**Background**

A specialist maker of automation equipment sells through dealers to laboratories and small production cells. Its customers need a compact six-axis robot arm for a bench. The first use is inspection with two air-coupled ultrasonic probes, but the dealers will also fit other tools. The planned volume is 1,500 arms a year.

**Goals**

- Reach 905 mm from the base's turning axis to the wrist centre, with a payload of 7 kg.
- Bear 16.2 N m about the fourth and fifth axes, and 6.86 N m about the sixth.
- Turn at 225°/s or more on the first three axes, 340°/s on the next two and 540°/s on the last.
- Travel at least: base 150° each way; shoulder 120° forward and 90° back; elbow 120° each way; then 240°, 105° and 320° each way.
- Repeat a position within ±0.05 mm.
- Offer ten 1 A signal lines and seven M5 air outlets near the wrist. Six outlets are switched and one is direct.
- Include a holder for two 22 mm probes, aimed at one spot 150 to 250 mm in front of the tool face.

**Constraints**

- Mass up to 60 kg without the controller; base no wider than 250 mm.
- The bench has four M10 threads on a 174 mm square. The tool face follows ISO 9409-1-31.5-4-M5.
- A separate 200 V controller connects by one cable at the rear. Two air supplies of up to 4.9 bar arrive there too.
- No wires or hoses may hang outside between base and wrist.
- Every axis must hold when power is lost.
- Indoor use, two shifts a day, protection IP40.
- Dealers must be able to change wearing parts and wiring with hand tools.

## Design

**What a stretched arm asks of six motors**

I start with the arm level and the payload as far out as the wrist may bear it. Seven kilograms weigh 68.7 N, so 16.2 N m puts the load's centre 236 mm from the fifth axis, J5.

The links are 445 mm from shoulder to elbow and 430 mm from elbow to wrist. The shoulder stands 30 mm ahead of the base axis and the forearm's roll axis lies 20 mm off the elbow. Reach is 30 + 445 + √(430² + 20²) = 905 mm.

I estimate the moving links at 12 kg for the upper arm, 8 for elbow and forearm, 3.5 for the wrist fork and 1.5 for the wrist. I put their centres 0.21, 0.575, 0.805 and 0.9 m from the shoulder; the payload's is 1.111 m away. The shoulder then bears 9.81 × (12 × 0.21 + 8 × 0.575 + 3.5 × 0.805 + 1.5 × 0.9 + 7 × 1.111) = 187 N m. Taken about the elbow, without the upper arm, the same sum gives 75 N m.

I want gears without backlash, because ±0.05 mm at full stretch leaves no room for it. That means strain wave gears. With motor torque × ratio × 0.75:

- **J1:** 2.38 N m × 100 × 0.75 = 178 N m. It carries no weight, only inertia: about 17 kg m² at full stretch, of which the payload is 7 × 1.14² = 9. Reaching 225°/s takes 17 × 3.93 / 178 = 0.4 s, without the drive's own inertia.
- **J2:** a slimmer 750 W motor of 2.39 N m on the same gear would give 179 N m, less than the 187 needed. A 40:32 belt stage lifts this to 224 N m.
- **J3:** 1.27 × 100 × 0.75 = 95 N m against 75.
- **J4:** 0.48 × 80 × 0.5 = 19 N m against 16.6, as the wrist's own weight adds about 0.4. I count half the torque as lost here, as the seals drag.
- **J5:** 0.255 × 100 × 0.75 = 19 N m against 16.6, the wrist's own weight included.
- **J6:** the gear's rating of 7 N m against 6.86. This is the thinnest of these margins: it leaves 0.14 N m for the drag of the flange's seal, which has yet to be measured.

**Keeping the joint axes free for wiring**

The simplest joint has its motor in line with its gear. At the shoulder the gear's face lies 68 mm from the middle of the arm, and the braked 750 W motor is 156 mm long, so it would stand out to 224 mm. It would also block the axis, which is the one place where wires can cross a joint without being dragged about. So J1 to J5 are driven by toothed belts. The motors lie inside the links, and the shoulder ends about 118 mm from the middle.

At J2, J3 and J5 the belt runs on one side of the arm and the harness on the other. At J1 and J4 the harness passes through the gear's hollow shaft, inside an acetal tube. At J2, J3 and J5 it enters through a hollow steel stub and winds like a clock spring in an acetal tray, so the wires there only bend.

The stubs also settle how the links are held. A one-sided shoulder would leave J1's peak of 433 N m as a tilting moment on the J2 gear's own bearing. A second bearing 114 mm away turns it into a pair of forces of 3.8 kN. The price is a bolted cheek at each fork. Its own bearing centres it and one diamond pin stops it turning, so it can't strain the gear.

**Seven air outlets through a 15 mm hole**

The J4 guide tube is 15 mm wide inside at its narrow end. Seven 4 mm hoses packed together fill a 12 mm circle, which leaves little room for wires that have to twist. So the valves go into the wrist fork, behind the port block, and only two hoses pass J4. They start in rotary fittings, and the roll doesn't twist them. The wires do twist: 270° over 328 mm, or 823° a metre.

**A wrist without room for housed gears**

The J6 motor sits inside the wrist body, in line with its gear. The nose is 56 mm wide, too slim for a housed gear of this rating, so I use a bare gear set and build its housing around it. A steel nose plate carries the gear, and a 40 × 51 × 5 mm crossed roller bearing carries the flange.

Six M3 screws clamp that flange through the bearing's inner ring. I limit them to 1.2 N m so that the flange stays flat. That gives about 2 kN each. The flange bears on the ring's face at a radius of about 20.7 mm, so the grip is 6 × 2,000 × 0.15 × 0.0207 m = 37 N m against a gear peak of 23. The hub's skirt under this clamp is thin, so it is quenched and tempered 42CrMo4.

J5 has a bare flat gear too, on an input shaft with two small bearings of its own.

**Hollow limbs at 1,500 a year**

The limbs must be hollow, stiff and accurately bored. Pressure die casting can't hold the sand cores that such hollows need, and its trapped gas rules out full heat treatment. Sand moulds would work, but each would be made anew. I choose A356 in gravity dies with sand cores, heat treated to T6, with main walls of 8 mm and 5 mm in the fork. The process asks for draft, and for 1.5 to 2.5 mm of stock on milled faces.

The thin covers have no closed hollows and carry no load, so they are pressure die cast in A380, with walls of 3.5 and 2.5 mm. Trays and guide tubes are moulded acetal, as the wiring rubs on them. Stubs, hubs and flanges are turned steel, and motor plates are laser cut with slots for belt tension.

At the shoulder, twelve M5 screws on a 132 mm circle carry 433 N m as 547 N each. At a friction of 0.15 that asks for 3.6 kN of clamp, which class 12.9 screws give easily.

J1 ends at ±171° on two steel blocks with rubber between. The drive's peak presses there with 433 / 0.086 = 5 kN. A crash at full speed will bend their fins, so I make the blocks replaceable.

**The probe bar**

A turned adapter fits the tool face and carries a 30 × 30 × 3 mm aluminium angle. The probe mounts pivot 101 mm to each side and lean in by 31°, so their lines meet 33 + 101 / tan 31° = 201 mm from the face.

**Building and servicing it**

Assembly runs from the base outward: gear, next link, motor and belt, and then the bolted cheek. The harness is led through and tied joint by joint. The elbow is wired while it is still open, before the forearm goes on.

The wiring parts at plugs in the base, under the arm's cable cover and under the fork's. The rear panel's signal wires are soldered to its two sockets, so I make its harness a spare that comes ready wired on a new connector plate. Belts are reached under screwed covers, except at J1, from below with the arm off the bench, and at J4, where the forearm comes off. The J1 and J4 belts encircle the wiring. At J1 a new belt slips over the parted plugs. At J4 the harness has to be drawn back out of the fork first, and for that its signal wires must be unsoldered.

The brakes sit on the motors, so J2, J3 and J5 can drop once their belts are off. So each of these belts is changed where its joint can't fall, with the tool taken off. For J2 the upper arm leans back by 100° and the forearm stands upright. Then 9.81 × (12 × 0.21 + 13 × 0.445) × sin 100° = 80 N m press the arm on its padded stop, and it sinks by about a degree at most. For J3 and J5 the upper arm leans forward by 43°, and forearm and wrist hang straight down. The forearm's 20 mm offset leaves 9.81 × 13 × 0.02 = 2.6 N m at the elbow, which only lets it swing by a few degrees.

**Check against the brief**

- **Reach:** met, 905 mm.
- **Payload and wrist moments:** the motors meet them on paper. At full stretch J2 and J5 load their gears slightly above the usual catalogue ratings for these types, 178 and 16 N m, so gear life must be worked out from the average load of a real cycle. The J6 bearing sees up to 68.7 N × 0.177 m = 12.2 N m, with the load's centre 100 mm off its axis, and its rating and those of the gears must be confirmed with the suppliers. To be tested.
- **Speed:** the ratios allow 285, 252.5, 303, 378.75, 378.75 and 606°/s. At its top speed the J5 motor turns at 6,310 rpm, and at the brief's 340°/s at 5,670. To be tested with the chosen motor.
- **Travel:** met by the bare arm, with ±170°; +135° and −100°; +153° and −136°; ±270°; ±120°; ±360°. J4 and J6 have no hard stops and rely on the controller. With the probe bar fitted, J5 can't use its full travel at every angle of J6, as the bar's end would meet the fork or the forearm.
- **Repeatability:** to be tested.
- **Mass:** met, 51 kg, or 51.7 kg with the probe bar. **Base width:** met, about 222 mm.
- **Bench, tool face, rear cable:** met, with bolt holes on the 174 mm square, four M5 threads on a 31.5 mm circle and one controller plug at the rear.
- **Signals and air:** ten lines and seven outlets are there. Tightness at 4.9 bar is to be tested.
- **Probe aim:** met, 201 mm.
- **Enclosed wiring:** met.
- **Holding without power:** every motor has a spring brake; to be tested under load.
- **IP40:** cover seams are 0.4 mm, below the 1 mm limit. The gap beside the wrist is 1 mm, right at the limit, and leads to a 4 mm gauge hole, so a push-in plug closes that hole; to be tested. The plug comes out only while J5 is set to zero. An M4 thread through the front wall of the upper arm still stands open in the model, so IP40 is missed until a screw closes it.
- **Dealer service:** met for the belts of J2, J3 and J5. The J1 belt and the plugs that join the rear panel's harness to the upper arm's are reached only from below, so the arm's 51 kg must first be lifted off the bench. Hand tools don't do that, so this stays open: a safe way to lift the arm must be worked out, and the buyer asked whether dealers can do it. Missed for the J4 belt and for the wrist's harness, as its signal wires are soldered to the socket in the fork. Before release this socket must get crimped contacts that a hand tool can release; whether such a socket fits the fork has to be checked.
- **Two-shift duty:** to be tested. The wiring is the weak spot: the screened pair in J4 is twisted close to its limit, and the J5 loop bends tightly. I make the J5 section a separate plug-in spare.

The upper arm and elbow have heavy sections that may hide shrinkage, so their first castings need an X-ray.

In the model, the socket in the fork still has soldered contacts instead of crimped ones.

design.py (build123d, millimetres) builds the pieces and their assembly, and ends with product, the parts list, where each made piece names the folder of its shop programs. Its other words: bodies: what moves as one, the first standing still; joins: how the copies of a body hold; joints: a tree, each at 0 in the pose drawn; couples: gears, screws, belts and cables; order: each copy with the way it comes from, and how far; show: about six seconds of the product at work; stands: false if it is held, hung or bolted down; mounted: what a wall, door or bench holds; yearly: how many are made in a year; spec: the ratings, loads, sizes and flows of such a product; drives: what moves each axis; tools: tool points with their payload; harnesses: wires and cables with their ends, holds and runs, cut to length. Part 1 of 5:

FILE: design.py
"""Six-axis jointed arm, 905 mm reach, 7 kg payload, with a bar that carries two ultrasonic probes."""

import math
from collections import namedtuple
from functools import cache

from build123d import *


# ---------------------------------------------------------------- axes
# Each link is built upright: z along the link, x forward, y along its hinge. Belts run on the +y side, the harness on the -y side.
SHOULDER_X, SHOULDER_Z, UPPER_ARM, ROLL_X, FOREARM, FLANGE_Z = 30, 395, 445, -20, 430, 80
POSE = {1: -64, 2: 43, 3: 136.5, 4: 90, 5: -52, 6: 0}
TRAVEL = {1: (-170, 170), 2: (-100, 135), 3: (-136, 153), 4: (-270, 270), 5: (-120, 120), 6: (-360, 360)}
RATIO = {1: 100, 2: 100, 3: 100, 4: 80, 5: 100, 6: 50}  # of the gears; the J2 belt adds 40:32, so that no size 32 gear runs over 4800 rpm
SPEED = {1: 285, 2: 252.5, 3: 303, 4: 378.75, 5: 378.75, 6: 606}
# N m: the motor's rating x ratio x 0.75 (x 0.5 on J4, whose seals drag; on J6 the gear's rating, which is less), and the peak that the gear bears
TORQUE = {1: (178, 433), 2: (224, 433), 3: (95, 204), 4: (19, 56), 5: (19, 37), 6: (7, 23)}
X, Y, Z = Vector(1, 0, 0), Vector(0, 1, 0), Vector(0, 0, 1)

# ---------------------------------------------------------------- skins
# Rows: z, rear x, front x, y to which the front stays full, inset of the crease, y of the crease, crown of the side, lean of the section.
TURRET_ROWS = [(180, -111, 111, 58.5, 53.5, 95, 14.5, 0), (226, -111, 111, 58.5, 53.5, 95, 14.5, 0), (262, -107, 105, 62, 46, 97, 14, 0),
               (292, -99, 100, 66, 38, 100, 13, 4), (326, -86, 102, 68, 31, 103, 12, 9), (360, -72, 112, 69, 25, 106, 11, 13),
               (395, -61, 121, 70, 23, 107, 10, 14)]
ARM_ROWS = [(0, -91, 91, 45, 4, 62.5, 0.5, 0), (30, -89, 86, 45, 4, 62.5, 0.5, 0), (60, -88, 72, 45, 6, 62.5, 0.5, 0),
            (90, -87, 57, 45, 6, 62.5, 0.5, 0), (120, -86, 51, 45, 6, 62.5, 0.5, 0), (150, -85, 50, 50, 7, 66, 2, 0),
            (185, -85, 50, 59, 9, 76, 4, 0), (220, -86, 51, 69, 11, 88, 6, 0), (260, -87, 52, 73, 13, 94, 8, 0),
            (300, -86, 54, 75, 15, 96, 9, 0), (350, -82, 60, 77, 18, 98, 9, 0), (400, -79, 71, 79, 21, 100, 7, 0),
            (445, -77, 77, 80, 22, 101, 6, 0)]
FOREARM_ROWS = [(0, -76, 76, 35, 3.5, 51.5, 0.3, 0), (25, -76, 72, 39, 5, 51.5, 0.3, 0), (55, -76, 57, 44, 9, 51.5, 0.3, 0),
                (80, -76, 44, 44, 11, 51.5, 0.3, 0), (110, -76, 38, 44, 12, 51.5, 0.3, 0), (200, -76, 37.5, 44, 12, 51.5, 0.3, 0),
                (296, -76, 36, 44, 12, 51.5, 0.3, 0)]
FORK_ROWS = [(-144, -50, 50, 48, 7, 54, 4, 0), (-70, -49, 49, 48, 8, 54, 4, 0), (0, -47, 47, 47, 9, 54, 4, 0)]
BOX_ROWS = [(-162, -40, 186, 45, 8, 62, 1, 0), (-120, -40, 190, 45, 7, 65, 1, 0), (-100, -40, 192, 45, 5, 68, 1, 0),
            (-85, -40, 193, 45, 4, 73, 1, 0), (-72, -40, 193, 45, 3, 79, 1, 0), (-52, -40, 193, 45, 3, 84, 1, 0)]  # along x, from floor to top
CREASE, FULLNESS = 0.12, 0.875  # the blend at a crease as a share of its flanks; the weight that makes a flank an arc
STOCK, END_STOCK, END_DRAFT = 1.5, 2.5, 0.75  # on cast faces that are machined; on those that stand along the pull of the die
SHUT_OFF = 3  # degrees, the least at which one half of a die shuts on the other
SEAM = 0.4  # between the ends of covers and castings
FAR = 600

# ---------------------------------------------------------------- zero of each axis
# At zero a gauge pin goes through both links of J2, J3 and J5, under their cable covers, and a key into the notches of forearm and fork.
# J1 is set with a block on the turret pad against the top bolt, J6 with a gauge from the flange's pin hole to the notch in the nose plate.
GAUGE, NOTCH_DEPTH, GAUGE_AT, WRIST_GAUGE_AT = 4, 2, (40, 40), (26.5, 26.5)

# ---------------------------------------------------------------- base
BASE_TOP, DRUM_R, DRUM_FOOT_R, BASE_WALL, BASE_REAR = 194.5, 111, 107, 8, -156
FOOT, FOOT_T, FOOT_HOLES, FOOT_BOW = 202, 15, 174, 14
PLINTH_Z, SKIRT_Z, PLINTH_W = 21, 31, 120  # between the bolts the foot is higher, and a skirt blends it into the drum
FOOT_PINS = [(70, -90), (-70, 90)]  # 6 H7 for a round and a diamond pin in the bench
DECK_Z = 150
FLOOR_Z, FLOOR_T, FLOOR_R, FLOOR_TAIL = 3.3, 3, 100, (-142, 62)  # recess and plate under the base
FLOOR_SCREWS = [(93, 0), (54, 75.5), (54, -75.5), (-25, 89.5), (-25, -89.5), (-134, 42), (-134, -42)]
BASE_TIE, BASE_TIE_Z = (79, -6), 56
# J1 stop: the fins of two like blocks, sunk into base and turret, meet across a pad
# It holds the drive's peak, 5 kN; a crash at speed bends the fins, and the blocks are changed.
STOP_ANGLE, STOP_R, STOP_Z, STOP_SINK, STOP_FOOT_T, STOP_FIN_H, STOP_PAD = 171, (74, 98), 154, 3, 13, 18, (24, 16, 5)
STOP_FOOT, STOP_SCREWS = [(x, y, 11) for x, y in zip(STOP_R + STOP_R[::-1], (-28, -28, 28, 28))], [(86, -19), (86, 19)]
RIB_T = 7
DECK_RIB, DECK_RIB_ANGLES = [(58, 148, 0), (110, 148, 0), (110, 165, 0), (82, 165, 5), (75, 158, 5), (58, 158, 0)], range(-135, 180, 45)
UNDER_RIB, UNDER_RIB_ANGLES = [(66, 139, 0), (110, 116, 0), (110, 145, 0), (66, 145, 0)], (-120, -80, 120)
WALL_RIB, WALL_RIB_ANGLES = [(89, 10, 0), (110, 10, 0), (110, 145, 0), (58, 145, 0), (82, 115, 20)], (-25, 25, 80)
TOP_BOLT = (-125, 0, 188)
PANEL_T, PANEL_W, PANEL_Z = 4, 118, (3, 176, 181)  # thickness, width; bottom, shoulder and crown
PANEL_SCREWS, PANEL_WASHER = [(y, z) for z in (10, 112, 169) for y in (-53.5, 53.5)], (4.3, 9, 0.8)
MAIN_SOCKET, EARTH_SCREW, BLANK_PLUG = (-15, 54), (-27, 103), (-27, 152)
MAIN_SOCKET_HOLES = [(y, z) for y in (-16, 16) for z in (-35, 35)]  # heavy-duty connector, size 6B
MAIN_SOCKET_SCREWS = [(MAIN_SOCKET[0] + y, MAIN_SOCKET[1] + z) for y, z in MAIN_SOCKET_HOLES]
AIR_INLETS, USER_SOCKETS = [(-4, 155), (19, 155)], [(-4, 126), (-32, 126)]
SOCKET_PITCH, SOCKET_FLANGE_T, SOCKET_HOLE, SOCKET_BACK = 18.5, 2.5, 15, 7  # of the round sockets on connector plate and fork
SOCKET_SCREWS = [(u * SOCKET_PITCH / 2, v * SOCKET_PITCH / 2) for u in (-1, 1) for v in (-1, 1)]
BOARD_AT, BOARD_SIZE, BOARD_HOLES, STANDOFF = (29, 112), (32, 58), [(-11.5, -24.5), (11.5, -24.5), (-11.5, 24.5), (11.5, 24.5)], 10
BOARD_HEADERS = {"J1": (-12, -5), "J2": (-12, 5), "J3": (-12, 15), "J4": (-7, -15)}  # pin 1
BATTERY_AT, BATTERY_HOLES, CELL_X, CELL_Z = (29, 50), [(0, -20), (0, 20)], 7.8, 11.5

# ---------------------------------------------------------------- turret
TURRET_Z, TURRET_WALL, LEDGE_Z = 196, 8, 224
CHEEK_Y, CHEEK_JOINT_Y, SHOULDER_COVER_Y = 66, -53, 89
SADDLE = [(-140, 273.5, 0), (22, 302, 100), (71, 276, 80), (140, 207, 0)]  # x, z, corner radius
SADDLE_BLEND = 7  # into the belt side's cheek
SADDLE_FLAT, SADDLE_FLAT_AT = (26, 36), Plane(Pos(58, 0, 281.5) * Rot(0, 30, 0))  # a shallow flat above the front pad
CHEEK_BOLTS = [(x, z) for x in (-87, 87) for z in (232.5, 247.5)]
# Each bolted cheek is centred by its own bearing, so that it can't strain the gear's; one diamond pin keeps it from turning.
CHEEK_INNER_BOLTS, CHEEK_DOWELS = [(-58, 268), (58, 268)], [(-70, 238)]
SHOULDER_SCREWS = [(56, 459, 68), (75, 317, -15), (45, 232, -90), (-45, 232, -90), (-47, 376, 165)]  # x, z, direction to the nearest wall
PAD_Z, PAD_SIZE, PAD_T, PAD_PITCH = 229.5, (46, 23), 3.5, 12.5
PAD_FOOT_LENGTH, PAD_SCREWS = 20, [(-7, -97), (7, -97)]
SADDLE_PADS = [(90, 257, 45), (-84, 283.4, -10)]  # x, z, lean: the arm lies flat on each within a degree past its travel
SADDLE_PAD, SADDLE_PAD_SINK, SADDLE_BEAM = (24, 60, 8), 5.5, (34, 11)  # the wall under each pad is a beam from cheek to cheek
SEAL_D, TRACK_D = {2: 162, 3: 140}, {2: 180, 3: 166}  # the lips run on milled tracks

# ---------------------------------------------------------------- upper arm
ARM_WALL, ARM_RING_R, ARM_RING_Y, PRONG_Y, SIDE_PIECE_Z = 8, 86, 65, 53.5, 124
ARM_COVER_Y, ARM_COVER_END = -82, (246, -0.52)  # the cover's end: z on the centre line, and its slope
BELT_COVER_Y, BELT_COVER_END = 77, 212
ROOF = [(-110, 216, 0), (7, 337, 15), (80, 194, 0)]  # where the forearm folds in
SIDE_BOLTS_LOW, SIDE_BOLTS_HIGH = [(-73, 134, 180), (38, 134, 0)], [(-70, 227, 180), (35, 213, 0)]
SIDE_BOLT_TOP, SIDE_DOWELS = [(4, 314, 90)], [(40, 178, 0)]
ARM_COVER_SCREWS = [(37, 234, 0), (-72, 298, 180), (-61, 443, 180), (61, 443, 0)]
BELT_COVER_SCREWS = [(-72, 222, 180), (37, 222, 0), (-71, 330, 180), (45, 330, 0), (-61, 443, 180), (61, 443, 0)]
ARM_RIBS = [(110, -42, 42), (188, -120, 50)]  # z, and the window from y to y
ROOF_BUMPERS = [(-61.7, 265.3, -46, 4.5), (35.6, 280, 63, 4.5)]

# ---------------------------------------------------------------- elbow and forearm
FOREARM_WALL, ELBOW_END, FOREARM_END = 8, 110, 290.5
ELBOW_RING_R, ELBOW_RING_Y, ELBOW_SEAL_Y = 73, 52, 49.5  # a milled ring on each side, and the floor of the seal's bore in it
TIE_BOLTS = [(ROLL_X + x, y) for x in (-41, 41) for y in (-39, 39)]
TIE_BOLT_Z, TIE_WASHER, TIE_ACCESS, FOREARM_DOWELS = 196, (6.4, 12, 1.6), 13, [(ROLL_X, -44), (ROLL_X, 44)]
ARM_PADS, ARM_PAD_SIZE, ARM_PAD_END, ARM_PAD_X, ARM_PAD_PITCH = (51, 216), (72, 16, 3), 11.5, -73.5, 60

# ---------------------------------------------------------------- wrist
FORK_ROOT, FORK_ROOT_T, FORK_WALL, FORK_COVER_Y, FORK_GAP, FORK_PILOT = -138, 7, 5, 44, (-31, 23), 4
CROTCH, CROTCH_BLEND = [(-62, -80, 0), (-24, -46, 28), (24, -46, 28), (62, -80, 0)], 5
SCALLOP = [(27, -40, 4), (46, -60, 4), (70, -60, 4), (70, 0, 4), (51, 0, 4)]
FORK_BOLTS, FORK_ACCESS, HUB_DOWEL = [(x, y) for x in (-18, 18) for y in (-18, 15)], 13, [(-30, 0)]
FORK_CHEEK_BOLTS, FORK_DOWELS = [(-30, -132, -90), (30, -132, -90), (-34, -61, 130), (34, -61, 50)], [(43, -76, 0)]
FORK_CHEEK_HOLE = (-40, -57.5)
FORK_COVER_SCREWS = [(-40, -131, 270), (40, -131, 270), (-18, 32, 120), (18, 32, 60)]
PORT_X, PORT_BLOCK = -45.5, [(-24, -128, 3), (-12, -128, 3), (-12, -120, 3), (10, -120, 3), (10, -79, 3), (-24, -79, 3)]  # y, z, corner radius
PORT_NECK = [(-23, -126.5, 3), (-13, -126.5, 3), (-13, -113, 3.2), (3, -113, 3), (3, -84, 3), (-17, -84, 3), (-17, -115, 3.2), (-23, -118, 3)]
PORT_WALL_X, MANIFOLD_X = -41, -40.5  # the neck stands proud of the wall, so that the manifold bears on nothing else
PORT_RING, PORT_RING_SEAT, PORT_BORE = (4, 1.5), 1.15, 2.5  # an O-ring at each valve port, squeezed by 23 %
VALVE_PORTS, DIRECT_PORT = [(y, z) for y in (-12, -2) for z in (-108, -98.5, -89)], (-18, -121.5)
SUPPLY_PORT, VALVE_LEADS = (2, -119), (-27.5, 10, -98.5)  # on the valve manifold
PORT_SCREWS = [(y, z) for y in (-20.5, 6.5) for z in (-113, -83)]
BLOCK_SCREWS, MANIFOLD_SCREWS = PORT_SCREWS[::3], PORT_SCREWS[1:3]  # two hold the block to the fork, and two the manifold to the block
SIGNAL_SOCKET, SIGNAL_SOCKET_X = (23.5, -121.5), -47.5
FORK_USER_HOLES = [(-18, -133), (4, -133)]
WRIST_R, WRIST_Y, WRIST_PILOT, NOSE_R, NOSE_Z, NOSE_PLATE_T, NOSE_FLAT_Y = 43, (-30, 24.5), 4.5, 28, 38.5, 4.5, 20.7
NOSE_BOLT_ANGLES, NOSE_DOWEL_ANGLES, NOSE_PCD = (22.5, 157.5, 247.5, 292.5), (202.5, 337.5), 47
NOSE_CORNER_R, NOSE_CORNER_H, NOSE_CORNER_HOLES = 5, 23, [(-23, -23), (23, -23)]  # the nose is square on the cable side
TOOL_PCD = 31.5  # ISO 9409-1-31.5-4-M5
FORK_EARTH = (30, 36, -116)

# ---------------------------------------------------------------- probe bar
ADAPTER_T, BAR_LENGTH, BAR_LEG, BAR_T, BAR_SCREWS = 14, 284, 30, 3, [(2, -17), (2, 17)]
BAR_DOWELS = [(-3.5, -17), (-3.5, 17)]
SWIVEL_Y, SWIVEL_Z, PROBE_TILT, PROBE_D, PROBE_HEIGHT, MOUNT_SCREW = 101, 33, 31, 22, 17, [(2.5, 0)]

# ---------------------------------------------------------------- drives
# A gear unit stands on the face of its circular spline, z toward its pulley; the wide flange below carries the next link.
Gear = namedtuple("Gear", "size d spline_d spline_h flange_h pilot_d pilot_h flange_pcd spline_pcd screw flange_n spline_n shaft bore stickout grams")
GEARS = {"32": Gear(32, 142, 110, 16, 20, 120, 5, 132, 100, 5, 12, 16, 45, 36, 11, 3600),
         "25": Gear(25, 110, 85, 14, 18, 92, 5, 102, 77, 4, 12, 16, 38, 29, 11, 1900),
         "17": Gear(17, 80, 60, 11, 15, 66, 4, 74, 54, 3, 8, 12, 25, 19, 8, 850),
         "17 flat": Gear(17, 80, 62, 8.5, 10, 80, 0, 74, 54, 3, 6, 6, 0, 15, 0, 450)}  # it has neither shaft nor covers
GEAR = {1: GEARS["32"], 2: GEARS["32"], 3: GEARS["25"], 4: GEARS["17"], 5: GEARS["17 flat"]}
GEAR_WALL = {1: 8, 2: 8, 3: 8, 4: 6, 5: 4.5}
# The J5 input shaft runs in a 6800 on each side of the cam: a flanged one in the fork's wall, and a sprung one in the cover that shuts the gear's grease in.
INPUT_BEARING, INPUT_BEARING_FLANGE, GREASE_COVER_T, CAM_Z, CAM_PCD, INPUT_FLANGE = (10, 19, 5), (21, 1), 1, (-7.5, -1.5), 21, (27, 2)
INPUT_PRELOAD = 55  # newtons; the sprung bearing holds the cam against the gear's thrust
# The J6 gear is a bare set, CSG-14-50-2A, which bears 7 N m and peaks of 23. It stands on the nose plate, and its housing and output bearing are the arm's own.
# Its grease lies between the lip seal in the ring nut and the motor's shaft seal
J6_GEAR_Z, J6_SPLINE, J6_PILOT, J6_SPLINE_PCD, J6_SPLINE_ANGLES = NOSE_Z + NOSE_PLATE_T, (50, 6), (38, 2), 44, range(135, 450, 45)
J6_CUP_H, J6_BOSS, J6_BOSS_PCD, J6_HUB_H, OUTPUT_WEB = 23.5, (11, 23, 5), 17, 9.8, 1.2
OUTPUT_BEARING, OUTPUT_BEARING_Z, OUTPUT_SEAL, RING_NUT = (40, 51, 5), 22, (43, 48, 3), (52, 4, 1)  # the nut's thread, height and plain nose
# A motor stands on its flange, z along its shaft, x toward its gear. Its lengths are those of the shortest braked servo motors that are sold.
Motor = namedtuple("Motor", "watts square pcd pilot screw flange stator brake encoder shaft grams")
MOTOR = {1: Motor(750, 90, 100, 80, 5, 8, 58, 32, 21, 14, 3100), 2: Motor(750, 60, 70, 50, 4, 6, 102, 33, 21, 14, 2800),
         3: Motor(400, 60, 70, 50, 4, 6, 62, 33, 21, 14, 1700), 4: Motor(150, 40, 46, 30, 3, 5, 63, 31, 21, 8, 780),
         5: Motor(80, 40, 46, 30, 3, 5, 42, 31, 21, 8, 650), 6: Motor(80, 38, 30, 22, 3, 8, 43, 15, 16, 6, 430)}
Belt = namedtuple("Belt", "pitch teeth line_depth groove_r groove_depth tip_round width back rim_d rim_t seat plate key screw")
HTD5, HTD3 = Belt(5, 32, 0.57, 1.56, 2.16, 0.5, 9, 1.6, 54, 1.5, 6, 4, 5, 5), Belt(3, 28, 0.38, 0.91, 1.28, 0.3, 6, 1.2, 29, 1, 3.5, 3, 2, 3)
FLANK_ANGLE = 7  # of an HTD groove, ISO 13050 type H
BELT = {1: HTD5._replace(plate=5), 2: HTD5, 3: HTD5, 4: HTD3, 5: HTD3}
TOOTH_W = {belt: 11 if belt.pitch == 5 else 7 for belt in BELT.values()}
SHAFT_SHORT = 0.4  # a motor shaft ends inside its pulley, so that the rim clamps the pulley
BELT_LENGTH = {1: 300, 2: 465, 3: 540, 4: 144, 5: 237}
GEAR_TEETH = {j: 40 if j == 2 else b.teeth for j, b in BELT.items()}
SPANS = {j: BELT_LENGTH[j] - b.pitch * (GEAR_TEETH[j] + b.teeth) / 2 for j, b in BELT.items()}
CENTRES = {j: (SPANS[j] + math.sqrt(SPANS[j] ** 2 - 2 * (b.pitch * (GEAR_TEETH[j] - b.teeth) / math.pi) ** 2)) / 4 for j, b in BELT.items()}
BELT_Z = {1: 21, 2: 21, 3: 21, 4: 15, 5: 9}  # the belt's middle above the circular spline
KEYED_Z = BELT_Z[5] - TOOTH_W[HTD3] / 2 - HTD3.rim_t - HTD3.seat  # the J5 input shaft has the shaft end of a motor that would stand here
PULLEY_HUB = {1: (60, 15.5), 2: (64, 15.5), 3: (54, 15.5), 4: (35.5, 9.5)}  # diameter, top
PULLEY_SCREW, CROSS_SCREW_Z, CROSS_SCREW_ANGLES = 3, 5, (0, 120, 240)
SPLINE_AT = {1: Plane((0, 0, DECK_Z), -X, -Z), 2: Plane((SHOULDER_X, CHEEK_Y + 2, SHOULDER_Z), -Z, Y), 3: Plane((0, PRONG_Y + 2, UPPER_ARM), -Z, Y),
             4: Plane((ROLL_X, 0, 212), X, -Z), 5: Plane((0, 39.5, 0), X, Y)}  # in the link before
FLANGE_AT = {1: Plane((0, 0, DECK_Z), Y, -Z), 2: Plane((0, CHEEK_Y + 2, 0), X, Y), 3: Plane((0, PRONG_Y + 2, 0), X.rotate(Axis.Y, 75), Y),
             4: Plane((0, 0, SPLINE_AT[4].origin.Z - FOREARM), X, -Z), 5: Plane(SPLINE_AT[5].origin, Z, Y)}  # the same place in the link that turns
MOTOR_AT = {1: Plane((-CENTRES[1], 0, DECK_Z - 34), X, Z),
            2: Plane((SHOULDER_X - 34, CHEEK_Y + 10, SHOULDER_Z - math.sqrt(CENTRES[2] ** 2 - 34 ** 2)), Z, Y),
            3: Plane((-10, PRONG_Y + 10, UPPER_ARM - math.sqrt(CENTRES[3] ** 2 - 10 ** 2)), Z, Y),
            4: Plane((ROLL_X + CENTRES[4], 0, 189), -X, Z), 5: Plane((0, 40.5, -CENTRES[5]), Z, Y), 6: Plane((0, 0, NOSE_Z), X, Z)}
# Motor plates by flange size: outline, slots for tensioning, and their screw.
TAKE_UP, GAUGE_EYE = 1.5, (-48, 0)  # each way in the slots; a spring balance pulls the J1 plate by this eye, through the opening behind the connector plate
PLATES = {90: ([(-34, -57, 6), (46, -57, 6), (46, 57, 6), (-34, 57, 6), (-46, 45, 6), (-46, 6, 3), (-55, 6, 5), (-55, -6, 5), (-46, -6, 3), (-46, -45, 6)],
               [(x, y) for x in (-22, 22) for y in (-50.5, 50.5)], 5),
          60: ([(-30, -31, 3), (-11, -31, 4), (-11, -46, 4), (31, -46, 4), (31, 46, 4), (-11, 46, 4), (-11, 31, 4), (-30, 31, 3)],
               [(x, y) for x in (-2, 21) for y in (-39, 39)], 4),
          40: ([(s * x, s * y, r) for s in (1, -1) for x, y, r in ((-20, -21, 4), (-6.5, -21, 4), (-6.5, -33.5, 6), (6.5, -33.5, 6), (6.5, -21, 4), (20, -21, 4))],
               [(0, -28), (0, 28)], 4)}
STUB_D, STUB_PCD, STUB_PILOT, SUPPORT, WAVE_WASHER = 94, 82, (74, 68, 4), (50, 65, 7), 1.5  # bearing 6810
WRIST_STUB_D, WRIST_STUB_PCD, WRIST_STUB_PILOT, WRIST_SUPPORT = 66, 57, (49, 45, 3), (35, 47, 7)  # bearing 6807
BRACKET_TOE, BRACKET_NOTCH, BRACKET_SLOT = 5, (2, 5), (6, 3)  # a tie goes round the notches, or through the slot
TIE_R, TIE_GAP, BRACKET_T, BRACKET_W, SHAFT_CAP_T = 27, 6.5, 1.5, 12, 1  # the bundle lies TIE_R from a harness bracket's screw
Bracket = namedtuple("Bracket", "reach height tie slot")  # from its screw to the back of its leg; heights of leg, notches and slot
HARNESS_BRACKET, LOOP_BRACKET = Bracket(TIE_R - TIE_GAP, 26, 20, 13), Bracket(8.5, 37, 32, 25)
LOOP_ANGLE, LOOP_HAND = {2: 120, 3: -95}, {2: 1, 3: -1, 5: 1}  # where a stub carries the loop's bracket; the elbow's tray is the mirror image of the shoulder's
# At J2, J3 and J5 the wiring winds and unwinds like a clock spring, in an acetal tray. A tray is drawn as seen from the cable side, about its axis.
TRAY_R, TRAY_LANE, TRAY_DROP, TRAY_FLOOR, TRAY_WALL, TRAY_H, TRAY_EYE, TRAY_BOSS, TRAY_LID_T, TRAY_DRAFT = 42, 12, 60, 1.5, 2, 12, 56, 7, 1.5, 1
TRAY_AT = {2: Plane((SHOULDER_X, -CHEEK_Y - 15, SHOULDER_Z), X.rotate(Axis.Y, 16), -Y), 3: Plane((0, -PRONG_Y - 15, UPPER_ARM), X.rotate(Axis.Y, 5), -Y),
           5: Plane((0, -FORK_COVER_Y, 0), X, -Y)}
TRAY_SCREWS, TRAY_MOUTH, TRAY_GATE, TIE_SLOT, TIE_BRIDGE = [(-8, 44), (42, -96), (-30, -96)], -26, (0, -42), (2, 5), 6
TRAY_TIES = {"in": (-51, -24, 180), "top": (13, 50, 75), "fixed": (50, -6, 0)}  # x, y, the way out of the tray
WRIST_TRAY, WRIST_TRAY_T, WRIST_TRAY_H, WRIST_GUARD_H = [(-41.5, -133.5, 26), (41.5, -133.5, 26), (35, 28, 34), (-35, 28, 34)], 1.5, 5, 7.5
WRIST_WINDOW_END = -CENTRES[5] - TAKE_UP - 22  # the J5 motor stands through the tray, and slides in it as its belt is tensioned
WRIST_GUARD = [(23, -70, 0), (21.8, -70, 0), *((x, WRIST_WINDOW_END - 0.3, 21.2) for x in (21.8, -21.8)), (-21.8, -66, 20), (-13, -26, 4), (16, -26, 0), (16, -24.8, 0), (-14, -24.8, 5.2),
               (-23, -66, 21.2), *((x, WRIST_WINDOW_END - 1.5, 22.4) for x in (-23, 23))]  # keeps the loop off the J5 motor and the plugs
WRIST_TRAY_WINDOW = [(-21.5, WRIST_WINDOW_END, 20.9), (21.5, WRIST_WINDOW_END, 20.9), (21.5, -66, 3), (9, -54.3, 3), (-18.5, -54.3, 3), (-21.5, -66, 3)]
WRIST_TRAY_SCREWS, WRIST_TRAY_TIE, WRIST_TRAY_EYE = [(0, 35), (0, -50)], (29, -50), 36
DRUM_D, DRUM_BORE, DRUM_END, DRUM_WINDOW_Z, DRUM_TIE_Z, DRUM_TIE_ANGLE = 28, 25, 22, 12.5, 17, 30  # the wrist stub ends in the drum that the J6 leads wind on
TUBE_FLANGE, SPRING_WASHER_T = (64, 3), 0.5
TRAY_ROOT_R, TUBE_WALL = 0.8, {1: 2, 4: 1}  # the roots of moulded walls are rounded with half the wall
PLAY = 0.02  # of a ground pilot in its H7 bore
CLEARANCE = {2.5: 2.9, 3: 3.4, 4: 4.5, 5: 5.5, 6: 6.6, 8: 9}
COUNTERBORE = {2.5: 5, 3: 6, 4: 8, 5: 10, 6: 11, 8: 14}
PITCH = {2.5: 0.45, 3: 0.5, 4: 0.7, 5: 0.8, 6: 1, 8: 1.25, 10: 1.5, 14: 1, 16: 1, 52: 0.75}
COVER_WALL, COVER_SEAT = {4: 3.5, 3: 2.5}, 2.5  # by the size of its screws


# ================================================================ shapes that the pieces share
def slab(x=(-FAR, FAR), y=(-FAR, FAR), z=(-FAR, FAR)):
    (x0, x1), (y0, y1), (z0, z1) = sorted(x), sorted(y), sorted(z)
    return Solid.make_box(x1 - x0, y1 - y0, z1 - z0, Plane((x0, y0, z0)))


def rod(d, at, axis, start, end, draft=0):
    """A round bar along axis, from start to end past the point at; with draft it narrows toward its end."""
    plane = Plane(Vector(at) + axis * start, z_dir=axis * math.copysign(1, end - start))
    length = abs(end - start)
    if draft:
        return Solid.make_cone(d / 2, d / 2 - length * math.tan(math.radians(draft)), length, plane)
    return Solid.make_cylinder(d / 2, length, plane)


def at_x(x, spots):
    return [Vector(x, s[0], s[1]) for s in spots]


def at_y(y, spots):
    return [Vector(s[0], y, s[1]) for s in spots]


def at_z(z, spots):
    return [Vector(s[0], s[1], z) for s in spots]


def on(plane, z, spots=((0, 0),)):
    return [plane.from_local_coords((s[0], s[1], z)) for s in spots]


def circle_of(pcd, angles):
    """Places on a bolt circle: at those angles, or so many evenly spaced and straddling x."""
    if isinstance(angles, int):
        angles = [(k + 0.5) * 360 / angles for k in range(angles)]
    return [(pcd / 2 * math.cos(math.radians(a)), pcd / 2 * math.sin(math.radians(a))) for a in angles]


def oblong(u0, u1, v0, v1, r=0):
    return [(u0, v0, r), (u1, v0, r), (u1, v1, r), (u0, v1, r)]


def centred(size, r, by=0):
    return oblong(-size[0] / 2 - by, size[0] / 2 + by, -size[1] / 2 - by, size[1] / 2 + by, r + by)


def shifted(centre, spots):
    return [(centre[0] + u, centre[1] + v) for u, v in spots]


def grown(corners, by):
    """An anticlockwise outline moved outward."""
    out = []
    for a, b, c in zip(corners[-1:] + corners, corners, corners[1:] + corners):
        u, v = Vector(b[0] - a[0], b[1] - a[1]).normalized(), Vector(c[0] - b[0], c[1] - b[1]).normalized()
        shift = (u + v).cross(Z) * (by / (1 + u.dot(v)))
        out.append((b[0] + shift.X, b[1] + shift.Y, b[2] and max(b[2] + by * math.copysign(1, u.cross(v).Z), 0.5)))
    return out


def outline(place, level, corners):
    """A closed wire through (u, v, corner radius), laid at that level by at_x, at_y or at_z."""
    points, bends = place(level, corners), []
    for a, b, c, corner in zip(points[-1:] + points, points, points[1:] + points, corners):
        u, v, r = (a - b).normalized(), (c - b).normalized(), corner[2]
        half = math.acos(u.dot(v)) / 2
        bends.append((b + u * (r / math.tan(half)), b + (u + v).normalized() * (r / math.sin(half) - r), b + v * (r / math.tan(half))))
    edges = []
    for bend, following, corner in zip(bends, bends[1:] + bends, corners):
        if corner[2]:
            edges.append(Edge.make_three_point_arc(*bend))
        if (following[0] - bend[2]).length > 1e-6:
            edges.append(Edge.make_line(bend[2], following[0]))
    return Wire(edges)


def prism(place, corners, start, end, draft=0):
    """An outline drawn from one level to another; with draft it narrows toward its end."""
    if draft:
        shrink = abs(end - start) * math.tan(math.radians(draft))
        return Solid.make_loft([outline(place, start, corners), outline(place, end, grown(corners, -shrink))], ruled=True)
    return Solid.extrude(Face(outline(place, start, corners)), place(end - start, [(0, 0)])[0])


def lugs(spots, d, start, end, draft=0, reach=24):
    """Screw bosses along y, each tied to the wall that lies in its direction."""
    boss = prism(at_y, [(-d / 2, -d / 2, d / 2 - 0.5), (reach, -d / 2, 0), (reach, d / 2, 0), (-d / 2, d / 2, d / 2 - 0.5)], start, end, draft)
    return [Pos(x, 0, z) * Rot(0, -angle, 0) * boss for x, z, angle in spots]


def gap_over(floor, start, end, by=0, draft=0, blend=0):
    """The room between the cheeks of a fork, from its floor up. With draft the floor rises toward the end, and has its size at y = 0; blend rounds it into the cheek there."""
    corners = grown([*floor, (floor[-1][0], FAR, 0), (floor[0][0], FAR, 0)], by + (start < 0 < end) * -start * math.tan(math.radians(draft)))
    gap = prism(at_y, corners, start, end, draft)
    return gap.fillet(blend, gap.faces().sort_by(Axis.Y)[-1].edges().sort_by(Axis.Z)[:-3]) if blend else gap


def past(level, way, parting=0):
    """What lies beyond the stock on an end face. The dies open along y, so the stock is thickest at their parting."""
    sign, drop = way.dot(X + Z), 200 * math.tan(math.radians(END_DRAFT))
    ridge = [(parting - 200, END_STOCK - drop), (parting, END_STOCK), (parting + 200, END_STOCK - drop), (parting + 200, FAR), (parting - 200, FAR)]
    if way.X:
        return prism(at_z, [(level + sign * h, y, 0) for y, h in ridge], -FAR, FAR)
    return prism(at_x, [(y, level + sign * h, 0) for y, h in ridge], -FAR / 2, FAR / 2)


def turned(profile):
    """The half section (radius, z) of a round piece."""
    return Face(Wire.make_polygon([(r, 0, z) for r, z in profile]))


def eased(rows, step):
    """Rows at even steps, on curves that pass through the given ones and don't overshoot them."""
    rates = [[(v - u) / (b[0] - a[0]) for u, v in zip(a, b)] for a, b in zip(rows, rows[1:])]
    ends = [[1, *[math.tan(math.radians(row[7]))] * 2, 0, 0, 0, 0, 0] for row in (rows[0], rows[-1])]
    slopes = [ends[0], *([2 * p * q / (p + q) if p * q > 0 else 0 for p, q in zip(a, b)] for a, b in zip(rates, rates[1:])), ends[1]]
    count = round((rows[-1][0] - rows[0][0]) / step)
    for i in range(count + 1):
        z = rows[0][0] + (rows[-1][0] - rows[0][0]) * i / count
        k = max(n for n in range(len(rates)) if rows[n][0] <= z)
        h = rows[k + 1][0] - rows[k][0]
        t = (z - rows[k][0]) / h
        yield [(1 + 2 * t) * (1 - t) ** 2 * a + t * (1 - t) ** 2 * h * p + t * t * (3 - 2 * t) * b + t * t * (t - 1) * h * q
               for a, b, p, q in zip(rows[k], rows[k + 1], slopes[k], slopes[k + 1])]


def skin(rows, wall=0, round_start=False, round_end=False, step=16):
    """A limb lofted through its rows, or with wall the room in it. A section has four crowned flanks and four blended creases; a round end is its last section revolved."""
    planes, wires = [], []
    for z, x0, x1, full, inset, crease, crown, lean in eased(rows, step):
        w, apex = (x1 - x0) / 2, crease + crown * (1 + 1 / FULLNESS)
        half = [(w, full, 0), (w - inset, crease, 0), (0, apex, 0), (inset - w, crease, 0), (-w, full, 0)]
        poles = [(w - wall, 0), *(p[:2] for p in grown(half + [(-x, -y, 0) for x, y, _ in half], -wall)[:5]), (wall - w, 0)]
        knots = [0, 0, 0, 1, 1 + CREASE, 2 + CREASE, 2 + 2 * CREASE, *[3 + 2 * CREASE] * 3]
        planes.append(Plane(Pos((x0 + x1) / 2, 0, z) * Rot(0, lean, 0)))
        wires.append(Wire([Edge.make_bspline(on(planes[-1], 0, [(s * x, s * y) for x, y in poles]), knots, 2, [1, FULLNESS] * 3 + [1]) for s in (1, -1)]))
    limb = Solid.make_loft(wires)
    for wanted, k, way in ((round_start, 0, Y), (round_end, -1, -Y)):
        if wanted:
            front = Face(wires[k]).split(Plane(planes[k].origin, z_dir=planes[k].x_dir))
            limb = limb.fuse(Solid.revolve(front, 180, Axis(planes[k].origin, way)))
    return limb


@cache
def turret_skin(wall=0):
    return skin(TURRET_ROWS, wall, round_end=True)


@cache
def arm_skin(wall=0):
    return skin(ARM_ROWS, wall, True, True, step=20)


@cache
def forearm_skin(wall=0):
    return skin(FOREARM_ROWS, wall, True)


@cache
def fork_skin(wall=0):
    return skin(FORK_ROWS, wall, round_end=True, step=36)


def less(shape, *tools):
    """The largest solid that is left when the tools are taken away one by one."""
    for tool in tools:
        shape = max(shape.cut(tool).solids(), key=lambda s: s.bounding_box(optimal=False).diagonal)
    return shape


def plus(shape, *others):
    for other in others:
        shape = shape.fuse(other).solid()
    return shape


def within(shape, bounds):
    return shape.intersect(bounds).solids()[0]


# ---------------------------------------------------------------- machined features; axis points from the work to the tool
Cut = namedtuple("Cut", "kind axis spots size depth through", defaults=(False,))


def faced(axis, level, corners=oblong(-FAR, FAR, -FAR, FAR), height=END_STOCK + 1):
    """A flat at that level, within an outline."""
    place = at_x if axis.X else at_y if axis.Y else at_z
    return Cut("face", axis, place(level, corners), outline(place, level, corners), height)


def seat(axis, floors, d, height):
    """Round flats and counterbores, from their floors up."""
    return Cut("seat", axis, floors, d, height)


def bored(axis, mouths, d, depth, through=False):
    """H7 bores; a blind one has a lead-in."""
    return Cut("bore", axis, mouths, d, depth, through)


def drilled(axis, mouths, d, depth, through=True):
    return Cut("drill", axis, mouths, d, depth, through)


def reamed(axis, mouths, d, depth, through=False):
    return Cut("ream", axis, mouths, d, depth, through)


def tapped(axis, mouths, d, depth, through=False):
    return Cut("tap", axis, mouths, d, depth, through)


def countersunk(axis, mouths, d, depth):
    """Clearance holes for ISO 10642 screws of that size."""
    return Cut("sink", axis, mouths, d, depth, True)


LEAD_IN, TAP_RUN_OUT, REAM_RUN_OUT, SINK = 0.5, 2, 1, 2.3  # mm, pitches, mm, diameters


def machine(cuts):
    """Takes the features out of the part that is being built."""
    for kind, axis, spots, d, depth, through in cuts:
        if kind == "face":
            add(Solid.extrude(d if isinstance(d, Face) else Face(d), axis * depth), mode=Mode.SUBTRACT)
            continue
        r, top = d / 2, 0.6
        if kind == "seat":
            wall = [(r, depth), (r, 0)]
        elif kind == "bore" and not through:
            wall = [(r + LEAD_IN, top), (r + LEAD_IN, 0), (r, -LEAD_IN), (r, -depth)]
        elif kind == "sink":
            wall = [(SINK * r, top), (SINK * r, 0), (CLEARANCE[d] / 2, CLEARANCE[d] / 2 - SINK * r), (CLEARANCE[d] / 2, -depth)]
        elif through or kind == "drill":
            wall = [(r, top), (r, -depth)]
        else:
            core, deeper = (r - PITCH[d] / 2, TAP_RUN_OUT * PITCH[d]) if kind == "tap" else (r - 0.1, REAM_RUN_OUT)
            wall = [(r, top), (r, -depth), (core, -depth), (core, -depth - deeper)]
        tool = Solid.revolve(turned([(0, wall[0][1]), *wall, (0, wall[-1][1])]), 360, Axis.Z)
        add([Plane(spot, z_dir=axis).location * tool for spot in spots], mode=Mode.SUBTRACT)


def flange_z(gear):
    return -gear.spline_h - gear.flange_h


def motor_length(j):
    return MOTOR[j].stator + MOTOR[j].brake + MOTOR[j].encoder


def spline_bolts(j):
    return circle_of(GEAR[j].spline_pcd, GEAR[j].spline_n)


def spline_seat(j, recess=2):
    """Where a link takes the circular spline of the next axis: pilot bore and bolt holes."""
    plane, gear = SPLINE_AT[j], GEAR[j]
    return [bored(-plane.z_dir, on(plane, -recess), gear.spline_d, recess),
            drilled(plane.z_dir, on(plane, GEAR_WALL[j], spline_bolts(j)), CLEARANCE[gear.screw], GEAR_WALL[j] + 0.5)]


def flange_seat(j, depth, through=True):
    """Where a link sits on the output flange of its own axis: flat, pilot bore and tapped holes."""
    plane, gear = FLANGE_AT[j], GEAR[j]
    return [seat(plane.z_dir, on(plane, flange_z(gear)), gear.d + 2, END_STOCK + 0.5),
            bored(plane.z_dir, on(plane, flange_z(gear)), gear.pilot_d, gear.pilot_h + 0.5),
            tapped(plane.z_dir, on(plane, flange_z(gear), circle_of(gear.flange_pcd, gear.flange_n)), gear.screw, depth, through)]


def plate_holes(j, depth, through):
    """Tapped holes for a motor plate. The J1 and J4 motors face their gears, and their plates lie on bosses."""
    plane, (_, slots, screw) = MOTOR_AT[j], PLATES[MOTOR[j].square]
    if j in (1, 4):
        return tapped(-plane.z_dir, on(plane, BELT[j].plate, slots), screw, depth, through)
    return tapped(plane.z_dir, on(plane, 0, slots), screw, depth, through)


def plate_pads(j):
    return [MOTOR_AT[j].location * prism(at_z, oblong(-11, 31, *sorted((way * 26, way * 46)), 6), -6, STOCK) for way in (-1, 1)]


def motor_window(j, start, end):
    half = MOTOR[j].square / 2 + 1
    return MOTOR_AT[j].location * prism(at_z, oblong(-half - TAKE_UP, half + TAKE_UP, -half, half, MOTOR[j].square / 10 + 1), start, end)


def stub_print(y):
    """The core leaves through the stub's opening, and takes most of its recess along."""
    return [rod(STUB_PILOT[0] - 2, Y * y, -Y, -24, 0, 2), rod(STUB_D - 2 * STOCK, Y * y, -Y, STOCK - 7, 20, 2)]


def stub_seat(y):
    """Recess and tapped holes for a bearing stub whose flange ends at y. Its pilot is bored from the gear's side, in line with the gear's."""
    return [seat(-Y, [Y * (y + 7)], STUB_D + 1, 6), tapped(-Y, at_y(y + 7, circle_of(STUB_PCD, 4)), 4, 9, True), bored(Y, [Y * (y + 15)], STUB_PILOT[0], 10, True),
            reamed(-Y, at_y(y + 2, [GAUGE_AT]), GAUGE, 9, True)]


def on_tray(j, z, spots):
    return on(TRAY_AT[j], z, [(LOOP_HAND[j] * x, y) for x, y, *_ in spots])


def tray_bosses(j):
    return [rod(11, p, -Y, -11, STOCK, 3) for p in on_tray(j, 0, TRAY_SCREWS)]


def tray_seat(j):
    return [seat(-Y, on_tray(j, 0, TRAY_SCREWS), 16, STOCK + 1), tapped(-Y, on_tray(j, 0, TRAY_SCREWS), 3, 7)]


def track_stock(j, centre, way):
    return rod(TRACK_D[j] - 2, centre, way, -1, STOCK, 20)


def seal_track(j, centre, way):
    return seat(way, [centre], TRACK_D[j], STOCK + 1)


def notch(axis, end, start):
    """A gauge notch in an end face, from start outward along x."""
    return faced(axis, end - NOTCH_DEPTH * axis.Z, oblong(start, start + 18, -GAUGE / 2, GAUGE / 2, 1.6))


# ================================================================ castings: each is its outside as cast, less its core, less what is machined
def box_skin(wall=0):
    return Plane((0, 0, 0), Z, X).location * skin(BOX_ROWS, wall, step=10)


FOOT_BOLTS = [(x * FOOT_HOLES / 2, y * FOOT_HOLES / 2) for x in (-1, 1) for y in (-1, 1)]


def floor_outline(r, tail, half):
    """The keyhole shape of the opening under the base."""
    neck = -math.sqrt(r * r - half * half)
    return Wire([Edge.make_three_point_arc((neck, -half), (r, 0), (neck, half)), Edge.make_line((neck, half), (tail + 12, half)),
                 Edge.make_tangent_arc((tail + 12, half), -X, (tail, half - 12)), Edge.make_line((tail, half - 12), (tail, 12 - half)),
                 Edge.make_tangent_arc((tail, 12 - half), -Y, (tail + 12, -half)), Edge.make_line((tail + 12, -half), (neck, -half))])


@cache
def base_outside():
    drum = Solid.make_cone(DRUM_FOOT_R, DRUM_R, BASE_TOP + 6, Plane((0, 0, -3)))
    ridge = prism(at_x, [(-120, -5, 0), (120, -5, 0), (120, FOOT_T + 0.6, 0), (0, FOOT_T + 3, 0), (-120, FOOT_T + 0.6, 0)], -FAR, FAR)
    sides, corners = circle_of(FOOT + 2 * FOOT_BOW, range(0, 360, 90)), circle_of(FOOT * math.sqrt(2), 4)
    edge = [spot for side, corner in zip(sides, corners) for spot in ((*side, 450), (*corner, 15))]
    neck = [(x, y, DRUM_FOOT_R - 3) for x, y in circle_of(2 * DRUM_FOOT_R / math.cos(math.pi / 8), range(0, 360, 45))]
    plinth = Solid.make_loft([outline(at_z, -10, edge), outline(at_z, PLINTH_Z, edge), outline(at_z, SKIRT_Z, neck)], ruled=True)
    w = PLINTH_W / 2
    foot = less(plinth, *(less(prism(at_z, [(sx * x, sy * y, 0) for x, y in ((w, w), (119, w), (119, 119), (w - 2, 119))], 0, SKIRT_Z + 5), ridge) for sx in (-1, 1) for sy in (-1, 1)))
    return less(plus(less(drum, past(BASE_TOP, Z)), less(box_skin(), past(BASE_REAR, -X)), foot), past(0, -Z))


def ribs(shape, angles):
    return [Rot(0, 0, angle) * prism(at_y, shape, -RIB_T / 2, RIB_T / 2) for angle in angles]


def behind(spots):
    return [(-x, -y, *more) for x, y, *more in spots]

@cache
def base_core():
    under = DECK_Z - GEAR_WALL[1]
    drum = Solid.make_cone(DRUM_FOOT_R - BASE_WALL, DRUM_R - BASE_WALL - 1, under - 14, Plane((0, 0, 14)))
    box = less(within(box_skin(BASE_WALL - 1), slab(x=(BASE_REAR + 8, 0), z=(14, FAR))), rod(2 * DRUM_R - 2, (0, 0, 0), Z, under - 1, FAR))
    room = less(plus(drum, box), rod(114, (0, 0, 0), Z, under - STOCK, FAR),
                *(rod(13, p, Z, -STOCK, 30, -3) for p in on(MOTOR_AT[1], BELT[1].plate, PLATES[90][1])),
                prism(at_z, oblong(BASE_TIE[0] - 8, 120, BASE_TIE[1] - 8, BASE_TIE[1] + 8, 7), BASE_TIE_Z - STOCK, BASE_TIE_Z + 8),
                rod(20, TOP_BOLT, Z, -12, 0), *ribs(WALL_RIB, WALL_RIB_ANGLES), *ribs(UNDER_RIB, UNDER_RIB_ANGLES))
    return plus(room, rod(68, (0, 0, 0), Z, under - 10, DECK_Z + 10),
                less(rod(2 * (DRUM_R - BASE_WALL) - 2, (0, 0, 0), Z, DECK_Z - 1, BASE_TOP + 20),
                     less(rod(120, (0, 0, 0), Z, under, DECK_Z + 2), rod(68, (0, 0, 0), Z, 0, FAR)),
                     prism(at_z, behind(grown(STOP_FOOT, 5)), under, STOP_Z + STOP_SINK), *ribs(DECK_RIB, DECK_RIB_ANGLES)),
                Pos(0, 0, -20) * Solid.extrude(Face(floor_outline(FLOOR_R - 12, FLOOR_TAIL[0] + 15, FLOOR_TAIL[1] - 3)), Z * 36),
                prism(at_x, oblong(-47, 47, 16, 167, 10), BASE_REAR - 20, BASE_REAR + 12))


BASE_CUTS = [faced(-Z, 0), Cut("face", -Z, at_z(FLOOR_Z, [(0, 0)]), Pos(0, 0, FLOOR_Z) * floor_outline(FLOOR_R + 0.5, FLOOR_TAIL[0] - 0.5, FLOOR_TAIL[1] + 0.5), 10),
             tapped(-Z, at_z(FLOOR_Z, FLOOR_SCREWS), 4, 11.5, True), drilled(-Z, at_z(0, FOOT_BOLTS), 12, FOOT_T + 2), reamed(-Z, at_z(0, FOOT_PINS), 6, 10),
             seat(-Z, on(SPLINE_AT[1], GEAR_WALL[1], spline_bolts(1)), COUNTERBORE[5], STOCK + 1),
             seat(-Z, on(MOTOR_AT[1], BELT[1].plate, PLATES[90][1]), 16, STOCK + 1), plate_holes(1, 11, False),
             seat(-Z, at_z(BASE_TIE_Z, [(BASE_TIE[0] - 2, BASE_TIE[1])]), 20, STOCK + 1), tapped(-Z, at_z(BASE_TIE_Z, [BASE_TIE]), 4, 8.5, True),
             faced(Z, BASE_TOP), bored(Z, at_z(BASE_TOP, [(0, 0)]), 2 * DRUM_R - 4, 2), *spline_seat(1),
             faced(Z, STOP_Z, behind(grown(STOP_FOOT, 0.05))), tapped(Z, at_z(STOP_Z, behind(STOP_SCREWS)), 8, 12.5, True),
             seat(Z, at_z(FOOT_T, FOOT_BOLTS), 21, 4), seat(Z, [Vector(TOP_BOLT)], 18, 6), tapped(Z, [Vector(TOP_BOLT)], 8, 13, True),
             faced(-X, BASE_REAR), tapped(-X, at_x(BASE_REAR, PANEL_SCREWS[:2]), 4, 9), tapped(-X, at_x(BASE_REAR, PANEL_SCREWS[2:]), 4, 8.5, True)]


def make_base():
    with BuildPart() as part:
        add(base_outside())
        add(base_core(), mode=Mode.SUBTRACT)
        machine(BASE_CUTS)
    return part.part


TURRET_HUB_Z, TURRET_STOP_Z = DECK_Z - flange_z(GEAR[1]), TURRET_Z + STOP_SINK
SHOULDER = Vector(SHOULDER_X, 0, SHOULDER_Z)
SADDLE_SEATS = [Plane(Pos(x, 0, z) * Rot(0, lean, 0) * Pos(0, 0, -SADDLE_PAD_SINK)) for x, z, lean in SADDLE_PADS]


def turret_gap():
    return less(gap_over(SADDLE, -160, CHEEK_Y, draft=0.6, blend=SADDLE_BLEND), track_stock(2, SHOULDER + Y * CHEEK_Y, -Y))


@cache
def turret_outside():
    hub = less(rod(GEAR[1].d + 2 * STOCK, (0, 0, 0), Z, DECK_Z, TURRET_Z + 2), past(TURRET_HUB_Z, -Z))
    ledges = [within(past(LEDGE_Z, Z), slab(y=span)) for span in ((-FAR, CHEEK_JOINT_Y - STOCK), (SHOULDER_COVER_Y + STOCK, FAR))]
    return plus(less(turret_skin(), past(TURRET_Z, -Z), *ledges, turret_gap()), hub)


@cache
def turret_core():
    wall, axis = CHEEK_Y + 7, SPLINE_AT[2].origin
    room = less(turret_skin(TURRET_WALL), slab(z=(0, TURRET_Z + TURRET_WALL)), gap_over(SADDLE, -FAR, wall - 1, by=5), slab(y=(CHEEK_Y, wall), z=(LEDGE_Z - 8, FAR)),
                rod(116, axis, Y, 0, GEAR_WALL[2] + STOCK), *plate_pads(2),
                *(prism(at_y, oblong(x0, x0 + 80, LEDGE_Z - 4, 320, 6), -FAR, CHEEK_JOINT_Y + 12) for x0 in (-130, 50)),
                prism(at_z, oblong(-18, 18, -130, -90, 5), LEDGE_Z - 12, LEDGE_Z + END_STOCK), prism(at_z, grown(STOP_FOOT, 1), TURRET_Z, TURRET_STOP_Z + 12),
                *(plane.location * prism(at_y, oblong(-SADDLE_BEAM[0] / 2, SADDLE_BEAM[0] / 2, SADDLE_PAD_SINK - SADDLE_BEAM[1], 10, 4), -FAR, wall - 2) for plane in SADDLE_SEATS),
                *lugs(SHOULDER_SCREWS, 10, wall - 2, SHOULDER_COVER_Y + STOCK, reach=15))
    return plus(room, motor_window(2, -20, 6), rod(71, axis, Y, 14, -20, 2), rod(108, (0, 0, 0), Z, TURRET_Z - 30, TURRET_Z + 10))


TURRET_CUTS = [Cut("face", -Z, at_z(TURRET_Z, [(0, 0)]), Face(Wire.make_circle(130, Plane.XY.offset(TURRET_Z)), [Wire.make_circle(GEAR[1].d / 2, Plane.XY.offset(TURRET_Z))]), 14),
               *flange_seat(1, 12, False), faced(-Z, TURRET_STOP_Z, grown(STOP_FOOT, 0.05)), tapped(-Z, at_z(TURRET_STOP_Z, STOP_SCREWS), 8, 12.5, True),
               faced(-Y, CHEEK_JOINT_Y, oblong(-FAR, FAR, LEDGE_Z, FAR), 60), tapped(-Y, at_y(CHEEK_JOINT_Y, CHEEK_BOLTS[:3] + CHEEK_INNER_BOLTS), 6, 12.5, True),
               tapped(-Y, at_y(CHEEK_JOINT_Y, CHEEK_BOLTS[3:]), 6, 12.5),  # it ends in the front pad's beam
               reamed(-Y, at_y(CHEEK_JOINT_Y, CHEEK_DOWELS), 5, 7), tapped(Z, at_z(LEDGE_Z, PAD_SCREWS), 5, 13, True),
               faced(Y, SHOULDER_COVER_Y, oblong(-FAR, FAR, LEDGE_Z, FAR), 26), tapped(Y, at_y(SHOULDER_COVER_Y, SHOULDER_SCREWS), 4, 9),
               seat(Y, on(SPLINE_AT[2], GEAR_WALL[2]), 118, STOCK + 1), *spline_seat(2),
               Cut("face", Y, on(MOTOR_AT[2], 0), MOTOR_AT[2].location * outline(at_z, 0, grown(PLATES[60][0], 2.5)), 20), plate_holes(2, 10.5, True),
               seal_track(2, SHOULDER + Y * CHEEK_Y, -Y),
               *(Cut("face", plane.z_dir, on(plane, 0), plane.location * outline(at_z, 0, centred(SADDLE_PAD, 6, 0.2)), SADDLE_PAD[2]) for plane in SADDLE_SEATS),
               Cut("face", SADDLE_FLAT_AT.z_dir, on(SADDLE_FLAT_AT, 0), SADDLE_FLAT_AT.location * outline(at_z, 0, centred(SADDLE_FLAT, 6.2)), 3)]


def make_turret():
    with BuildPart() as part:
        add(turret_outside())
        add(turret_core(), mode=Mode.SUBTRACT)
        machine(TURRET_CUTS)
    return part.part


CHEEK_EARTH = (-51, 306)


def cheek_gap():
    return less(gap_over(SADDLE, 0, -CHEEK_Y, by=2.6, draft=2), track_stock(2, SHOULDER - Y * CHEEK_Y, Y))


@cache
def turret_cheek_outside():
    return less(within(turret_skin(), slab(y=(-SHOULDER_COVER_Y - STOCK, CHEEK_JOINT_Y + STOCK))), past(LEDGE_Z + SEAM, -Z, CHEEK_JOINT_Y + 2), cheek_gap())


@cache
def turret_cheek_core():
    wall, axis = -CHEEK_Y - 6, (SHOULDER_X, -CHEEK_Y, SHOULDER_Z)
    room = less(within(turret_skin(TURRET_WALL), slab(y=(-FAR, wall), z=(LEDGE_Z + 5, FAR))), rod(SUPPORT[1] + 14, axis, -Y, 0, 12, 3),
                *lugs(SHOULDER_SCREWS, 10, wall + 2, -SHOULDER_COVER_Y - STOCK, reach=15), rod(15, at_y(wall, [CHEEK_EARTH])[0], -Y, -2, 1 + STOCK, 3), *tray_bosses(2))
    return plus(room, prism(at_y, oblong(-37, 37, LEDGE_Z - 20, 289, 14), -100, -40), rod(58, axis, -Y, 16, -18, 1))


TURRET_CHEEK_CUTS = [faced(Y, CHEEK_JOINT_Y), faced(-Z, LEDGE_Z + SEAM), reamed(Y, at_y(CHEEK_JOINT_Y, CHEEK_DOWELS), 5, 7),
                     seal_track(2, SHOULDER - Y * CHEEK_Y, Y), bored(Y, [SHOULDER - Y * CHEEK_Y], SUPPORT[1], 1 + SUPPORT[2] + WAVE_WASHER),
                     reamed(Y, at_y(-CHEEK_Y, shifted((SHOULDER_X, SHOULDER_Z), [GAUGE_AT])), GAUGE, 6.5, True),
                     faced(-Y, -SHOULDER_COVER_Y), tapped(-Y, at_y(-SHOULDER_COVER_Y, SHOULDER_SCREWS), 4, 9),
                     seat(-Y, at_y(CHEEK_JOINT_Y - 5, CHEEK_BOLTS), COUNTERBORE[6], 22), drilled(Y, at_y(CHEEK_JOINT_Y, CHEEK_BOLTS), CLEARANCE[6], 5.5),
                     seat(-Y, at_y(CHEEK_JOINT_Y - 14, CHEEK_INNER_BOLTS), COUNTERBORE[6], 24), drilled(Y, at_y(CHEEK_JOINT_Y, CHEEK_INNER_BOLTS), CLEARANCE[6], 14.5),
                     seat(-Y, at_y(-CHEEK_Y - 7, [CHEEK_EARTH]), 16, STOCK + 1), tapped(-Y, at_y(-CHEEK_Y - 7, [CHEEK_EARTH]), 4, 7.5, True), *tray_seat(2)]


def make_turret_cheek():
    with BuildPart() as part:
        add(turret_cheek_outside())
        add(turret_cheek_core(), mode=Mode.SUBTRACT)
        machine(TURRET_CHEEK_CUTS)
    return part.part


def gear_web(j, thick, top):
    """The wall inside a barrel that carries the gear, and the cross wall that ties it to the side."""
    y = FLANGE_AT[j].origin.Y + flange_z(GEAR[j])
    web = prism(at_x, [(y - thick, -FAR, 0), (y + STOCK, -FAR, 0), (y + STOCK, top, 4), (100, top, 0), (100, top + 6, 0), (y - thick, top + 6, 8)], -FAR, FAR)
    return less(web, rod(GEAR[j].pilot_d - 10, (0, 0, 0), Y, 0, y + 10))


def arm_gap():
    return less(gap_over(ROOF, -140, PRONG_Y, draft=0.8), track_stock(3, Vector(0, PRONG_Y, UPPER_ARM), -Y))


@cache
def upper_arm_outside():
    rings = [rod(2 * ARM_RING_R + 0.6, (0, 0, 0), way, ARM_RING_Y - 8, ARM_RING_Y + STOCK, 3) for way in (Y, -Y)]
    return plus(less(arm_skin(), within(past(SIDE_PIECE_Z, Z), slab(y=(-FAR, -PRONG_Y - STOCK))),
                     within(past(BELT_COVER_END, Z), slab(y=(BELT_COVER_Y + STOCK, FAR))), arm_gap()), *rings)


@cache
def upper_arm_core():
    wall, axis = PRONG_Y + 7, SPLINE_AT[3].origin
    room = less(arm_skin(ARM_WALL), gap_over(ROOF, -FAR, wall - 1, by=5.5), slab(y=(PRONG_Y, wall), z=(BELT_COVER_END - 4, FAR)),
                rod(92, axis, Y, 0, GEAR_WALL[3] + STOCK), *plate_pads(3),
                *(less(slab(z=(z, z + RIB_T)), prism(at_z, oblong(-62, 27, y0, y1, 14), 0, FAR)) for z, y0, y1 in ARM_RIBS),
                gear_web(2, 10, 76), rod(STUB_D + 8, (0, 0, 0), Y, 15 - ARM_RING_Y, -100),
                *lugs(SIDE_BOLTS_LOW + SIDE_BOLTS_HIGH + SIDE_BOLT_TOP, 13, 16 - PRONG_Y, -120), *lugs(SIDE_DOWELS, 11, 11 - PRONG_Y, -120),
                *lugs(BELT_COVER_SCREWS, 10, wall - 2, BELT_COVER_Y + STOCK))
    return plus(room, motor_window(3, -20, 6), rod(60, axis, Y, 14, -20, 2),
                rod(GEAR[2].d + 7, (0, 0, 0), Y, 47, ARM_RING_Y + 20, 2), *stub_print(-ARM_RING_Y))
